**Background**

Fitters who maintain farm machinery, wagons and plant need one tool for the large square and hexagonal nuts they meet, inch and metric, many of them worn. They want a monkey wrench: a hand wrench with two smooth, parallel jaws square to a straight bar, the lower jaw moved by a screw. It is used outdoors in all seasons, often bare-handed, with oil and dirt on it, and carried in a tool bag. The maker is a hand-tool forge with a machine shop.

**Goals**

- The jaws close until they touch and open to at least 50 mm, the size of an M33 nut.
- The thumb of the gripping hand sets the jaws, in at most 25 turns over the full range.
- The setting stays put without a separate lock.
- Unloaded, the jaws stay parallel within 1 degree.
- The grip is at least 100 mm long and 30 to 40 mm across at its widest, and bearable to hold in frost.
- A damaged grip must not put the wrench out of use.
- The back of the head serves for light hammer blows.

**Constraints**

- Volume: 4,000 a year.
- Length at most 350 mm, mass at most 1.8 kg.
- Ordinary hand pull on the grip: 400 N.
- The buyers' purchasing standard sets a test moment of 847 N m on a 38 mm square, without cracks or permanent set.
- The surface must resist rust with no more care than an oily rag.
- Dedicated tooling has to pay for itself at this volume, and there is no labour for fitting pieces to each other one by one.

# The design

**What the test moment does to a wrench**

The 400 N pull gives only about 86 N m, so the test moment governs. A 38 mm square turns on two opposite corners, and 847 N m / 38 mm = 22.3 kN pushes the jaws apart. With the hand at the fullest part of the grip, 214 mm from the centre of the square, the pull is 847 / 0.214 = 4.0 kN.

The direction of the pull matters. When the handle is pulled toward the side the jaws point to, the fixed jaw is loaded close to the bar and the sliding jaw near its tip. Pulled the wrong way, the fixed jaw is loaded at its tip. People will do both.

**One backbone from hammer face to butt**

I could make the head separately and fix it to a plain bar. The jaw would then slide on from the end, but the joint would have to hold 22.3 kN acting about 50 mm off centre. I make head, bar, the bolster below it and the handle core in one piece, and accept that the jaw must be got round the bar another way.

The bar is 25.1 x 14.7 mm. If it took the whole test moment in bending it would see 847,000 / (14.7 x 25.1² / 6) = 549 MPa. The wrong-way pull is worse: under the head, 22.3 kN x 50.6 mm gives 730 MPa, plus 60 MPa of tension. In 42CrMo4 hardened throughout to 42 HRC, which yields at about 1,150 MPa, that holds as nominal stress. A 20 x 12 mm bar would pass 1,300 MPa there and bend.

Milling this shape from solid would start from a block of about 5 kg for a wrench of 1.5 kg. At 4,000 a year, I expect dies to pay for themselves, so I drop forge it lying flat, with 5 degrees of draft. Only the working faces are milled: jaw face, hammer face, slide faces, notch, step and scale seats. The jaw face is ground after hardening. The hammer face has a 0.8 mm crown.

**Moving the jaw, and where the thrust goes**

One way is to thread the corners of the bar and run a ring nut on them. The nut would have to clear a 29 mm diagonal, and the thread would cut into the corners, where bending stress is highest. I put a separate screw in front of the bar instead, 21.5 mm from its centreline. Its knob sits in a 15 mm long notch and bears on a step of the bolster, so the thrust returns to the bar without crossing a joint.

The notch leaves a section of 22.45 x 14.7 mm. Pulled the right way, the hand and the screw thrust bend it in opposite senses and it sees about 200 MPa. Pulled the wrong way they add: (22.3 x 22.8 + 4.0 x 101) N m / 1,235 mm³, plus 68 MPa of tension, is about 800 MPa. It still holds, before any notch effect.

The thread is 1/2-10 Acme, left hand, class 2G. The jaw moves 2.54 mm a turn. The lead angle is atan(2.54 / (π x 11.4)) = 4 degrees, below the 6 degrees or so of friction angle at a coefficient of 0.1, so the setting locks itself. The thinnest part of the screw is the 9.5 mm relief above the knob: 22.3 kN / 70.9 mm² = 315 MPa. C45 toughened to 30 HRC yields at about 700 MPa. The screw is turned and knurled from bar.

The knob is 22.5 mm across and stands about 4 mm proud of each flat of the bar, where the thumb finds it. It has to enter its notch from the front, so it cannot carry a fixed pivot. A bought 6 x 18 mm grooved pin is driven up through the step afterwards, and 6 mm of it stands in the knob. The pin only centres the screw.

**A jaw that must close round a bar with two thick ends**

The sliding jaw has a nose, two straps round the bar, and a barrel between them that houses the screw. A load near its tip acts 29 mm outside the screw and tips the jaw. The upper strap pulls on the rear edge of the bar and the lower end pushes on the front edge, with about 22.3 x 29 / 64 = 10 kN each. A long jaw keeps that force down. The notch and 55 mm of travel leave 77 mm of the 147 mm bar, and I use 75 mm.

A bolted rear plate would let the jaw go on, but its screws would have to carry that force through a thin strap. I split the straps at the back, cast them spread, and press them shut round the bar. Cold, I estimate that spring-back and the test load together would take a 3.5 mm rivet past its yield, so the bends are closed at 700 °C and held there. One flush 3.5 mm rivet through each strap then keeps the seam from opening.

Closing each jaw over shims on its own bar would keep the play to 0.3 mm, but that is fitting one by one. The press closes every jaw to the same fixed stops, whatever bar is in it. The seam is 0.5 mm wide, so that strap ends cast 0.15 mm long do not meet before the stops do. A fixed jig then guides the drill, because holes drilled beforehand would have to meet within the 0.1 mm that a 3.5 mm rivet has in a 3.6 mm hole. Setting a rivet across the open seam would draw it shut and take the play with it, so a slim steel wedge, the same for every jaw, is pushed into the seam behind the rivet first and tapped out afterwards. That costs a dearer press tool, a drill jig and some play.

The jaw is investment cast in 42CrMo4, because the cored barrel and the straps would be costly to cut from solid. It arrives tempered to 28 HRC, soft enough to bend. Nose and barrel are induction hardened 0.8 mm deep to 45 HRC; the straps and the nut stay out of that zone. The window is 25.6 x 15.2 mm, which leaves 0.5 mm of play each way. I allow the window 0.3 mm either way for cast walls and stops, and the bar 0.1 mm for milling, so the play stays between 0.1 and 0.9 mm.

The nut is 18 mm long, about seven turns. On the test square all of it is engaged, and the thread flanks bear about 70 MPa.

**A handle that survives its wood**

Bare steel is bitter in frost, so the grip is wood. A turned handle on a 16 mm round tang would be strong enough (273 N m / 402 mm³ = 680 MPa). But with a 28 mm thick grip it leaves 6 mm of wood round the tang, and once that splits the hand holds a thin rod. I carry the steel through at full width, 10 mm thick, with a walnut scale on each side. With its edges rounded, its root sees 273 N m / 1,420 mm³ = 192 MPa, and with both scales gone there is still a handle.

The scales are routed from planed blanks and oiled. Two bought 4 mm rivets hold them, on 12 mm washers sunk in counterbores so that the rivet heads do not split the wood.

**Putting it together**

1. Run the screw into the jaw.
2. Push both onto the bar from the front; the knob enters its notch.
3. Drive the pivot pin.
4. Cool nose and barrel, heat the bends, press the straps shut to the fixed stops, and hold them there until cool.
5. Drill the strap holes through the fixed jig, and set the strap rivets with the wedge in the seam.
6. Lay on scales and washers, and set the two handle rivets.
7. Oil the wrench and proof test samples.

**Checking against the brief**

Opening is met: 0 to 55 mm, where the screw bottoms in the barrel. Turns are met: 55 / 2.54 = 21.7. The setting holds by its lead angle. Thumb effort is to be tested. Parallelism is met: 0.5 mm of play over 74 mm of guide is 0.39 degrees, and the most I allow, 0.9 mm, is 0.70 degrees. That leaves 0.30 degrees, or 0.2 mm over the 40 mm jaws, for the squareness of both faces together, which their tolerances must keep. Length is met at 311 mm, and mass at about 1.5 kg. The grip is met in size, 116.7 mm long and 35 mm at the widest. Wood covers its cheeks, but a 10 mm strip of steel shows along each edge, so comfort in frost is to be tested. The steel core answers breakage. The 400 N pull is met, at about a tenth of the test moment.

The test moment is met for the screw on nominal stress, 315 against 700 MPa. For the bar it is not shown: the 1 mm root radii at head and notch roughly double the 800 MPa there, which passes the 1,150 MPa yield. Before release the bar needs larger radii, with deeper chamfers in the mouth of the jaw and on the rims of the knob to clear them, and a sum of the local strain; then the whole wrench is to be tested. A weak place is the top of the jaw's barrel, where I estimate 680 MPa in the hardened front and 610 MPa in the softer lips, which yield at about 700 MPa. That leaves out the notch effect of the 1.5 mm blend into the strap, so the lips must be worked out with it, and thickened if they fail. The rivet in the upper strap takes up to 2.0 kN by my estimate, at which a 3 mm rivet would just yield; at 3.5 mm it yields at about 2.7 kN. Hammer blows are to be tested. Blackening resists rust only while it is oiled, so that too needs a trial. Dies, casting tooling, press tool and drill jig are not costed, so it is not shown that they pay for themselves; their cost per wrench at 4,000 a year must be set against the work they save before they are ordered. The rule against one-by-one fitting is met as long as window and bar keep to their limits: the same stops and the same jig then serve every jaw. The other pieces go together as made. Seam, play and hardness after hot closing and riveting must be checked on the first jaws and bars.

The first of these points stays open; the other two are trade-offs I accept:

- A 38 mm hexagon turns on a shorter lever and raises the jaw force to 38.6 kN at the test moment. The screw holds at 545 MPa, but the lips of the barrel and the rivet in the upper strap would yield. Pulled the wrong way, the bar would bend too: 38.6 kN x 45.5 mm gives 1,140 MPa under the head, plus 105 MPa of tension. The standard names only the square, so the buyers must be asked whether hexagons have to stand this moment too; if they do, lips, rivet and bar must all be made stronger.
- With the jaws closed, 13.3 mm of the screw is in the nut, and only 11.7 mm of that is full thread. All 18 mm engage from about 6 to 53 mm open; at 55 mm, 16.2 mm do.
- On a 50 mm hexagon with its corner against the bar, the jaws cover about 25 of the 29 mm flat.

design.py (build123d, millimetres) builds the pieces and their assembly, and ends with product, the parts list, where each made piece names the folder of its shop programs. Its other words: bodies: what moves as one, the first standing still; joins: how the copies of a body hold; joints: a tree, each at 0 in the pose drawn; stops: copies that meet at the end of a range; couples: gears, screws, belts and cables; order: each copy with the way it comes from, and how far; show: about six seconds of the product at work; set: formed after fitting; yearly: how many are made in a year; spec: the ratings, loads, sizes and flows of such a product; lead: screwed in along its way.

FILE: design.py
"""Monkey wrench, 12 inch, with a solid bar and riveted wooden scales.

y runs from the face of the bolster toward the head; the jaws point to -x.
"""
import math

from build123d import *


# Head, bar, bolster, tang and butt are one forging
WINDOW_W, WINDOW_T, SLIDE_PLAY = 25.6, 15.2, 0.5  # every jaw is closed to the same stops
BAR_W, BAR_T, BAR_L = WINDOW_W - SLIDE_PLAY, WINDOW_T - SLIDE_PLAY, 147
HEAD_H, HEAD_T, HEAD_NOSE_H, HAMMER_CROWN = 23, 24, 7, 0.8
NOSE_X, SLOPE_X, HAMMER_X = -52.5, -13, 25.5
HEAD_CORNER_R, HEAD_EDGE_R, ROOT_R, BLEND_R = 4, 1.5, 1, 3
NOTCH_L, NOTCH_X = 15, -9.9
FORGE_DRAFT, FACE_STOCK, HAMMER_STOCK = 5, 2.5, 2.2  # nose and crown keep the draft of the dies

# Adjusting screw: 1/2-10 Acme, class 2G of ASME B1.5, left hand
SCREW_X, SCREW_L = -21.5, 70.5
THREAD_D, PITCH, THREAD_ANGLE = 12.7, 2.54, 29
ROOT_D, ROOT_W = 9.6, 0.9
RELIEF_D, RELIEF_L = 9.5, 4  # the thread runs out in a groove above the knob
NUT_BORE, NUT_ROOT_D, NUT_ROOT_W = 10.2, 13.3, 0.85  # its mate in the jaw
KNOB_D, KNOB_CHAMFER, END_PLAY = 22.5, 0.9, 0.2
KNURL_LINES, KNURL_ROWS, KNURL_PITCH = 40, 9, 3  # drawn without the part diamonds at its ends
KNURL_DEPTH, KNURL_ROOT_W, KNURL_ANGLE = 0.35, 0.4, 60
KNOB_L = NOTCH_L - END_PLAY
TIP = KNOB_L + SCREW_L
# The knob turns on the plain half of a grooved pin, ISO 8745, that is driven up through the step
PIN_D, PIN_L, PIN_OUT, PIN_CHAMFER, PIVOT_BORE, PIVOT_DEPTH = 6, 18, 6, 0.6, 6.2, 7

# Sliding jaw, from its face downward
GAP, OPENING = 16.5, 55
JAW_L, JAW_NOSE_H, JAW_SLOPE_X = 75, 4.5, -29.5
UPPER_H, UPPER_BACK, UPPER_CROWN = 21.5, 20, 3
LOWER_H, LOWER_BACK, LOWER_CROWN, LOWER_R = 15, 20, 2, 2.5
BARREL_D, BARREL_BLEND, LIP_X, LIP_R = 22.4, 1.5, -9.5, 6
CORNER_R, EDGE_R, DRAFT = 2, 1, 2
MOUTH = 1.2  # chamfer that clears the root radii of the bar
NUT_L, CHAMBER_D, CHAMBER_SLOT = 18, 14, 12  # cored chamber above the nut
CHAMBER_TOP = TIP - (BAR_L - OPENING)  # the screw bottoms here at full opening

# The straps are split at the back, closed hot round the bar, and held by flush countersunk rivets
SEAM, SEAM_EDGE = 0.5, 0.3
STRAP_RIVETS = [(18, -UPPER_H / 2), (15.9, LOWER_H / 2 - JAW_L)]
STRAP_RIVET_D, STRAP_HOLE, STRAP_SINK, STRAP_RIVET_SUNK = 3.5, 3.6, 6.3, 0.15

COLLAR_L, GRIP_END, BUTT = 17, -134, -141
GRIP = [(-COLLAR_L, 15.2, 12.8), (-40, 15.8, 13.2), (-63, 16.9, 13.7), (-86, 17.5, 14),
        (-110, 15.6, 12.8), (GRIP_END, 11.3, 9.8)]
BUTT_W, BUTT_CROWN, BUTT_R = 9.8, 1.5, 2.5
STEP_R, STEP_TAPER, STEP_SLOPE, PROUD = 8, 15, 16, 0.2
COVE_X, COVE_Y, COVE_R, COVE_ANGLE = 15.1, -17.6, 5, 75
TANG_T, WOOD_FIT = 10, 0.15  # the tang between the scales, and their play at each end

RIVET_YS, RIVET_D, RIVET_GRIP = (-38, -90), 4, 21
TANG_HOLE, SCALE_HOLE = 4.2, 4.3
RIVET_HEAD_D, RIVET_HEAD_H = 7, 2.4
WASHER_D, WASHER_BORE, WASHER_T, COUNTERBORE = 12, 4.3, 1, 12.2
WASHER_Z = RIVET_GRIP / 2 - WASHER_T


def across(y):
    """The plane square to the bar at y, facing the butt."""
    return Plane.XZ.offset(-y)


def corners_at(sketch, points):
    return [sketch.vertices().sort_by_distance((*point, 0))[0] for point in points]


def hammer_face(stock=0):
    return SagittaArc((HAMMER_X + stock, BAR_L + HEAD_H), (HAMMER_X + stock, BAR_L - FACE_STOCK), HAMMER_CROWN)


def head_outline():
    """The head at the parting of the dies, with stock on jaw face and hammer face."""
    with BuildSketch(mode=Mode.PRIVATE) as outline:
        with BuildLine():
            back = hammer_face(HAMMER_STOCK)
            Polyline(back @ 0, (SLOPE_X, BAR_L + HEAD_H), (NOSE_X, BAR_L + HEAD_NOSE_H), (NOSE_X, BAR_L - FACE_STOCK), back @ 1)
        make_face()
        fillet(outline.vertices(), HEAD_CORNER_R)
    return outline.sketch


def grip():
    with BuildPart(mode=Mode.PRIVATE) as body:
        for y, half_w, half_t in GRIP:
            with BuildSketch(across(y)):
                Ellipse(half_w, half_t)
        loft()
    return body.part


def bolster(stock):
    """Collar and step, with so much stock on their face."""
    half_w, half_t = GRIP[0][1] + PROUD, GRIP[0][2] + PROUD
    with BuildPart(mode=Mode.PRIVATE) as collar:
        with BuildSketch(across(stock)):
            with BuildLine():
                EllipticalCenterArc((0, 0), half_w, half_t, start_angle=0, arc_size=90)
                nose = CenterArc((SCREW_X, 0), STEP_R, 90 + STEP_TAPER, 90 - STEP_TAPER)
                Spline((0, half_t), nose @ 0, tangents=((-1, 0), nose % 0))
                mirror(about=Plane.XZ)
            make_face()
        extrude(amount=COLLAR_L + stock + COVE_R)
        # The underside of the step sweeps into the oval of the grip
        with BuildPart(mode=Mode.INTERSECT):
            with BuildSketch():
                with BuildLine():
                    rise = Vector(1, 0).rotate(Axis.Z, COVE_ANGLE)
                    cove = JernArc((COVE_X, COVE_Y), rise, COVE_R, STEP_SLOPE - COVE_ANGLE)
                    rim = PolarLine(cove @ 1, COLLAR_L, STEP_SLOPE) @ 1
                    Polyline(rim, (rim.X, COLLAR_L), (0, COLLAR_L), (0, COVE_Y), cove @ 0)
                make_face()
            revolve(axis=Axis.Y)
            scale(by=(1, 1, half_t / half_w), about=(0, 0, 0))
        # Toward the parting of the dies it has their draft
        with BuildSketch():
            Polygon(*[(-p.X, p.Y) for p in (cove @ 1, rim)], (-rim.X, COVE_Y), align=None)
        extrude(amount=half_t, both=True, taper=-FORGE_DRAFT, mode=Mode.SUBTRACT)
    return collar.part


def butt():
    _, half_w, half_t = GRIP[-1]
    with BuildPart(mode=Mode.PRIVATE) as dome:
        with BuildSketch() as half:
            with BuildLine():
                crown = TangentArc((0, BUTT), (BUTT_W, BUTT + BUTT_CROWN), tangent=(1, 0))
                Polyline(crown @ 1, (half_w, GRIP_END), (0, GRIP_END), crown @ 0)
            make_face()
            fillet(corners_at(half, [(BUTT_W, BUTT + BUTT_CROWN)]), BUTT_R)
        revolve(axis=Axis.Y)
        scale(by=(1, 1, half_t / half_w), about=(0, 0, 0))
    return dome.part


def make_bar():
    with BuildPart() as bar:
        # Head, bar and handle, with stock where they are milled
        with BuildSketch():
            add(head_outline())
        extrude(amount=HEAD_T / 2, taper=FORGE_DRAFT)
        mirror(about=Plane.XY)
        levels = bar.edges().group_by(Axis.Z)
        fillet(levels[0] + levels[-1], HEAD_EDGE_R)
        with BuildSketch(across(BAR_L)):
            Rectangle(BAR_W + 2 * FACE_STOCK, BAR_T + 2 * FACE_STOCK)
        extrude(amount=BAR_L - BLEND_R)
        add([bolster(BLEND_R), grip(), butt()])
        # Hammer face, jaw face, both edges of the bar, the notch for the knob, and the step
        with BuildSketch() as plan:
            with BuildLine():
                back = hammer_face()
                Polyline(back @ 0, (BAR_L, BAR_L + HEAD_H), (BAR_L, BAR_L - FACE_STOCK), back @ 1)
            make_face()
            front = [(-BAR_W / 2, BAR_L), (-BAR_W / 2, NOTCH_L), (NOTCH_X, NOTCH_L), (NOTCH_X, 0)]
            rear = [(BAR_W / 2, BAR_L), (BAR_W / 2, 0)]
            for edge, outside in ((front, -BAR_L), (rear, BAR_L)):
                Polygon(*edge, (outside, 0), (outside, BAR_L), align=None)
            fillet(corners_at(plan, [front[0], *front[2:], *rear]), ROOT_R)
        extrude(amount=HEAD_T, both=True, mode=Mode.SUBTRACT)
        # The flats of the bar, which blend into the bolster, and the seats for the scales
        with BuildSketch(Plane.YZ) as side:
            for start, end, floor in ((0, BAR_L, BAR_T / 2), (GRIP_END, -COLLAR_L, TANG_T / 2)):
                with Locations((start, floor)):
                    Rectangle(end - start, HEAD_T, align=Align.MIN)
            fillet(corners_at(side, [(0, BAR_T / 2)]), BLEND_R)
            fillet(corners_at(side, [(BAR_L, BAR_T / 2), (-COLLAR_L, TANG_T / 2), (GRIP_END, TANG_T / 2)]), ROOT_R)
            mirror(about=Plane.XZ)
        extrude(amount=BAR_L, both=True, mode=Mode.SUBTRACT)
        with Locations(*[(0, y) for y in RIVET_YS]):
            Hole(TANG_HOLE / 2)
        with BuildSketch(across(0)), Locations((SCREW_X, 0)):
            Circle(PIN_D / 2)
        extrude(amount=COLLAR_L, mode=Mode.SUBTRACT)
    return bar.part


def thread_turn(root_d, root_w, open_d):
    """One turn of a left-hand Acme groove about z, from its root to where it opens."""
    open_w = root_w + abs(open_d - root_d) * math.tan(math.radians(THREAD_ANGLE / 2))
    with BuildPart(mode=Mode.PRIVATE) as groove:
        with BuildSketch(Plane.XZ):
            Polygon((root_d / 2, root_w / 2), (root_d / 2, -root_w / 2),
                    (open_d / 2, -open_w / 2), (open_d / 2, open_w / 2), align=None)
        sweep(path=Edge.make_helix(PITCH, PITCH, root_d / 2, lefthand=True), is_frenet=True)
    return groove.part


def jaw_casting():
    """The outside of the sliding jaw, with stock on its face."""
    lower_top = LOWER_H - JAW_L
    with BuildPart() as casting:
        # Nose and upper strap
        with BuildSketch() as plan:
            with BuildLine():
                back = ThreePointArc((UPPER_BACK, -UPPER_H), (UPPER_BACK + UPPER_CROWN, -UPPER_H / 2),
                                     (UPPER_BACK - UPPER_CROWN / 2, FACE_STOCK))
                Polyline(back @ 1, (NOSE_X, FACE_STOCK), (NOSE_X, -JAW_NOSE_H), (JAW_SLOPE_X, -UPPER_H), back @ 0)
            make_face()
            fillet(plan.vertices(), CORNER_R)
        extrude(amount=HEAD_T / 2, taper=DRAFT)
        fillet(casting.edges().group_by(Axis.Z)[-1], EDGE_R)
        # Lower strap
        with BuildPart() as strap:
            with BuildSketch() as plan:
                with BuildLine():
                    back = SagittaArc((LOWER_BACK, -JAW_L), (LOWER_BACK, lower_top), -LOWER_CROWN)
                    Polyline(back @ 1, (NOSE_X, lower_top), (NOSE_X, -JAW_L), back @ 0)
                make_face()
                fillet(plan.vertices(), LOWER_R + 1)
            extrude(amount=HEAD_T / 2, taper=DRAFT)
            fillet(strap.edges().group_by(Axis.Z)[-1], LOWER_R)
            split(bisect_by=Plane.YZ.offset(SCREW_X))
            section = strap.faces().sort_by(Axis.X)[0]
        mirror(about=Plane.XY)
        # The lower strap runs round the front of the screw
        revolve(section, Axis((SCREW_X, 0, 0), (0, -1, 0)), 180)
        # Barrel, with lips that lap the edge of the bar
        with BuildSketch(across(-UPPER_H / 2)):
            with BuildLine():
                front = CenterArc((SCREW_X, 0), BARREL_D / 2, 90, 180)
                FilletPolyline(front @ 0, (LIP_X, BARREL_D / 2), (LIP_X, -BARREL_D / 2), front @ 1, radius=LIP_R)
            make_face()
        extrude(amount=JAW_L - (UPPER_H + LOWER_H) / 2)
        # It blends into both straps
        fillet(casting.edges(Select.NEW), BARREL_BLEND)
    return casting.part


def chamber():
    with BuildPart(mode=Mode.PRIVATE) as room:
        with BuildSketch(across(CHAMBER_TOP)):
            with Locations((SCREW_X, 0)):
                Circle(CHAMBER_D / 2)
                Rectangle(-SCREW_X, CHAMBER_SLOT, align=(Align.MIN, Align.CENTER))
        extrude(amount=JAW_L + CHAMBER_TOP - NUT_L)
        fillet([e for e in room.edges().filter_by(Plane.XZ) if e.center().X < -1], CORNER_R)
    return room.part


def make_sliding_jaw():
    with BuildPart() as jaw:
        add(jaw_casting())
        split(bisect_by=across(0))
        with BuildSketch(across(0)):
            Rectangle(WINDOW_W, WINDOW_T)
        extrude(amount=JAW_L, mode=Mode.SUBTRACT)
        chamfer(jaw.faces().sort_by(Axis.Y)[-1].inner_wires()[0].edges(), MOUTH)
        add(chamber(), mode=Mode.SUBTRACT)
        # Seam and rivet holes in the backs of the straps
        Box(JAW_L, JAW_L, SEAM, align=(Align.MIN, Align.MAX, Align.CENTER), mode=Mode.SUBTRACT)
        chamfer([e for e in jaw.edges(Select.LAST) if e.center().X > WINDOW_W / 2 + 1 and e.bounding_box().size.Z < SEAM], SEAM_EDGE)
        with Locations(*[Plane((x, y, side * HEAD_T / 2), z_dir=(0, 0, side)) for x, y in STRAP_RIVETS for side in (1, -1)]):
            CounterSinkHole(STRAP_HOLE / 2, STRAP_SINK / 2, HEAD_T / 2, 90)
        # The nut
        with Locations(across(-JAW_L) * Pos(SCREW_X, 0)):
            Hole(NUT_BORE / 2, NUT_L + 1)
        groove = Rot(-90, 0, 0) * thread_turn(NUT_ROOT_D, NUT_ROOT_W, ROOT_D)
        for turn in range(-1, math.ceil(NUT_L / PITCH) + 1):
            add(Pos(SCREW_X, turn * PITCH - JAW_L) * groove, mode=Mode.SUBTRACT)
    return jaw.part


def make_adjusting_screw():
    lead_in, knurl_r = (THREAD_D - RELIEF_D) / 2, KNOB_D / 2 - KNURL_DEPTH
    aspect = math.pi * KNOB_D / (KNURL_LINES * KNURL_PITCH)
    with BuildPart() as diamond:
        for height in (-KNURL_DEPTH / 4, KNURL_DEPTH):
            tip = (KNURL_PITCH - KNURL_ROOT_W) / 2 - height * math.tan(math.radians(KNURL_ANGLE / 2))
            with BuildSketch(Plane.YZ.offset(knurl_r + height)):
                Polygon((0, tip), (-tip * aspect, 0), (0, -tip), (tip * aspect, 0), align=None)
        loft(ruled=True)
    with BuildPart() as screw:
        with BuildSketch(Plane.XZ):
            Polygon((0, 0), (knurl_r, 0), (knurl_r, KNOB_L),
                    (RELIEF_D / 2, KNOB_L), (RELIEF_D / 2, KNOB_L + RELIEF_L), (THREAD_D / 2, KNOB_L + RELIEF_L),
                    (THREAD_D / 2, TIP - lead_in), (RELIEF_D / 2, TIP), (0, TIP), align=None)
        revolve(axis=Axis.Z)
        with Locations(Rot(180, 0, 0)):
            Hole(PIVOT_BORE / 2, PIVOT_DEPTH)
        groove = thread_turn(ROOT_D, ROOT_W, NUT_ROOT_D)
        for turn in range(math.ceil((SCREW_L - RELIEF_L) / PITCH) + 1):
            add(Pos(0, 0, TIP - turn * PITCH) * groove, mode=Mode.SUBTRACT)
        # Staggered rows of diamonds round the knob
        first = (KNOB_L - (KNURL_ROWS - 1) * KNURL_PITCH / 2) / 2
        rows = [Location((0, 0, first + row * KNURL_PITCH / 2), (0, 0, row * 180 / KNURL_LINES)) for row in range(KNURL_ROWS)]
        with Locations(*rows), PolarLocations(0, KNURL_LINES):
            add(diamond.part)
        # Both rims of the knob are chamfered
        with BuildSketch(Plane.XZ):
            for z, inward in ((0, 1), (KNOB_L, -1)):
                Polygon((KNOB_D / 2 - KNOB_CHAMFER, z), (KNOB_D, z), (KNOB_D, z + inward * (KNOB_D / 2 + KNOB_CHAMFER)), align=None)
        revolve(axis=Axis.Z, mode=Mode.SUBTRACT)
    return screw.part


def make_scale():
    with BuildPart() as cheek:
        add(grip())
        # Flat back and square ends; their edges clear the radii of the seat
        with BuildSketch(Plane.YZ) as side:
            with Locations((GRIP_END + WOOD_FIT, TANG_T / 2)):
                Rectangle(-COLLAR_L - GRIP_END - 2 * WOOD_FIT, HEAD_T, align=Align.MIN)
            chamfer(side.vertices(), ROOT_R)
        extrude(amount=BAR_W, both=True, mode=Mode.INTERSECT)
        with Locations(*[(0, y, HEAD_T) for y in RIVET_YS]):
            CounterBoreHole(SCALE_HOLE / 2, COUNTERBORE / 2, HEAD_T - WASHER_Z)
    return cheek.part


def make_washer():
    with BuildPart() as washer:
        with BuildSketch():
            Circle(WASHER_D / 2)
            Circle(WASHER_BORE / 2, mode=Mode.SUBTRACT)
        extrude(amount=WASHER_T)
    return washer.part


def make_rivet():
    with BuildPart() as rivet:
        with BuildSketch(Plane.XZ):
            with BuildLine():
                Polyline((RIVET_HEAD_D / 2, 0), (RIVET_D / 2, 0), (RIVET_D / 2, -RIVET_GRIP / 2),
                         (0, -RIVET_GRIP / 2), (0, RIVET_HEAD_H))
                TangentArc((0, RIVET_HEAD_H), (RIVET_HEAD_D / 2, 0), tangent=(1, 0))
            make_face()
        revolve(axis=Axis.Z)
        mirror(about=Plane.XY.offset(-RIVET_GRIP / 2))
    return rivet.part


def make_strap_rivet():
    end, rim, shank = HEAD_T / 2 - STRAP_RIVET_SUNK, STRAP_SINK / 2 - STRAP_RIVET_SUNK, STRAP_RIVET_D / 2
    with BuildPart() as rivet:
        with BuildSketch(Plane.XZ):
            Polygon((0, 0), (shank, 0), (shank, end - rim + shank), (rim, end), (0, end), align=None)
        revolve(axis=Axis.Z)
        mirror(about=Plane.XY)
    return rivet.part


def make_pivot_pin():
    with BuildPart() as pin:
        Cylinder(PIN_D / 2, PIN_L, align=(Align.CENTER, Align.CENTER, Align.MAX))
        chamfer(pin.edges().filter_by(GeomType.CIRCLE), PIN_CHAMFER)
    return pin.part


BELLY_Y, BELLY_W, BELLY_T = GRIP[3]
LEAN = math.atan((BELLY_T - HEAD_T / 2) / (BAR_L + HEAD_H - CORNER_R - BELLY_Y))
POSE = Pos(0, 0, BELLY_T + BELLY_Y * math.sin(LEAN)) * Rot(-math.degrees(LEAN), 0, 0)

if __name__ == "__main__":
    up, down = POSE, POSE * Rot(0, 180, 0)
    slide = up * Pos(0, BAR_L - GAP, 0)
    in_mesh = 180 + 360 * (BAR_L - GAP - JAW_L - TIP) / PITCH
    cheek, washer, rivet, strap_rivet = make_scale(), make_washer(), make_rivet(), make_strap_rivet()
    assembly = Compound(children=[
        up * make_bar(),  # Bar-1
        slide * make_sliding_jaw(),  # Sliding jaw-1
        *[slide * Pos(x, y) * strap_rivet for x, y in STRAP_RIVETS],  # Strap rivet
        up * Location((SCREW_X, 0, 0), (-90, 0, in_mesh)) * make_adjusting_screw(),  # Adjusting screw-1
        up * Location((SCREW_X, PIN_OUT, 0), (-90, 0, 0)) * make_pivot_pin(),  # Pivot pin-1
        *[side * cheek for side in (up, down)],  # Scale
        *[side * Pos(0, y, WASHER_Z) * washer for side in (up, down) for y in RIVET_YS],  # Washer
        *[up * Pos(0, y, RIVET_GRIP / 2) * rivet for y in RIVET_YS],  # Rivet
    ])

FEED = PITCH / 360  # travel of the jaw for a degree of the knob
SHUT, WIDE = GAP, GAP - OPENING
RATED, TEST_SQUARE = 847_000 / 1.5, 38  # N mm, two thirds of the test moment, on a square of that size
SCREW_AT = [SCREW_X, 0, POSE.position.Z]
IRON = "blackened steel"


def way(y, z=0):
    return list(Vector(0, y, z).rotate(Axis.X, -math.degrees(LEAN)))


product = {
    "name": "Monkey wrench, 12 inch",
    "yearly": 4000,
    "pieces": {
        "Bar": {"folder": "bar", "material": "alloy steel 42CrMo4", "finish": IRON},
        "Sliding jaw": {"folder": "sliding_jaw", "material": "alloy steel 42CrMo4", "finish": IRON, "set": True},
        "Adjusting screw": {"folder": "adjusting_screw", "material": "steel C45", "finish": IRON},
        "Scale": {"folder": "scale", "material": "walnut", "finish": "walnut"},
        "Pivot pin": {"bought": f"half-length grooved pin ISO 8745 {PIN_D}x{PIN_L}",
                      "material": "free-cutting steel 11SMnPb30", "finish": IRON},
        "Strap rivet": {"bought": f"countersunk solid rivet ISO 1051 {STRAP_RIVET_D}x28",
                        "material": "cold-heading steel C10C", "finish": IRON, "set": True},
        "Washer": {"bought": "large washer ISO 7093, size 4", "material": "mild steel S235", "finish": IRON},
        "Rivet": {"bought": f"RIVET {RIVET_D}x{RIVET_GRIP}", "finish": IRON},  # named by its grip
    },
    "bodies": {"bar": ["Bar-1"], "jaw": ["Sliding jaw-1", "Strap rivet-1", "Strap rivet-2"], "screw": ["Adjusting screw-1"]},
    "joins": [["Pivot pin-1", "Bar-1", "press"],
              ["Strap rivet-1", "Sliding jaw-1", "stake"], ["Strap rivet-2", "Sliding jaw-1", "stake"]],
    "joints": [
        {"name": "knob", "type": "hinge", "on": "bar", "moves": "screw", "at": SCREW_AT,
         "axis": way(1), "range": [WIDE / FEED, SHUT / FEED]},
        {"name": "jaw", "type": "slide", "on": "bar", "moves": "jaw", "at": list(POSE.position),
         "axis": way(1), "range": [WIDE, SHUT]},
    ],
    "couples": [{"follows": "jaw", "drive": "knob", "ratio": FEED, "left": True,
                 "between": ["Sliding jaw-1", "Adjusting screw-1"]}],
    "stops": [{"joint": "jaw", "at": SHUT, "between": ["Sliding jaw-1", "Bar-1"]},
              {"joint": "jaw", "at": WIDE, "between": ["Sliding jaw-1", "Adjusting screw-1"]}],

    "order": [
        {"put": ["Bar-1"]},
        {"group": "slide", "steps": [
            {"put": ["Sliding jaw-1"]},
            {"put": ["Adjusting screw-1"], "from": way(-1), "travel": 35,
             "lead": -PITCH, "at": SCREW_AT}]},
        # The open straps pass the bar from its front edge, and the knob enters its notch; then they are pressed shut, hot
        {"put": ["@slide"], "from": [-1, 0, 0], "travel": 80},
        {"put": ["Pivot pin-1"], "from": way(-1), "travel": 150},
        # All rivets go in with one head, and the other is set in place; both are drawn
        {"put": ["Strap rivet-1", "Strap rivet-2"], "from": way(0, 1), "travel": 30},
        {"put": ["Scale-1"], "from": way(0, 1), "travel": 15},
        {"put": ["Scale-2"], "from": way(0, -1), "travel": 15},
        {"put": ["Washer-1", "Washer-2"], "from": way(0, 1), "travel": 10},
        {"put": ["Washer-3", "Washer-4"], "from": way(0, -1), "travel": 10},
        {"put": ["Rivet-1", "Rivet-2"], "from": way(0, 1), "travel": 30},
    ],
    "show": [{"move": {"knob": SHUT / FEED}, "seconds": 1.5},
             {"move": {"knob": WIDE / FEED}, "seconds": 3},
             {"move": {"knob": 0}, "seconds": 2}],

    "spec": {"size": [BAR_L + HEAD_H - BUTT, HAMMER_X + HAMMER_CROWN - NOSE_X, 2 * BELLY_T], "grams": 1500,
             "work": [{"drive": "knob", "by": "finger", "out": "jaw", "travel": 54}],
             "loads": [{"on": "Bar-1", "newtons": round(RATED / (BAR_L - BELLY_Y)),
                        "way": [-1, 0, 0], "at": [BELLY_W, BELLY_Y, BELLY_T]},
                       {"joint": "jaw", "newtons": round(RATED / TEST_SQUARE)}]},
}
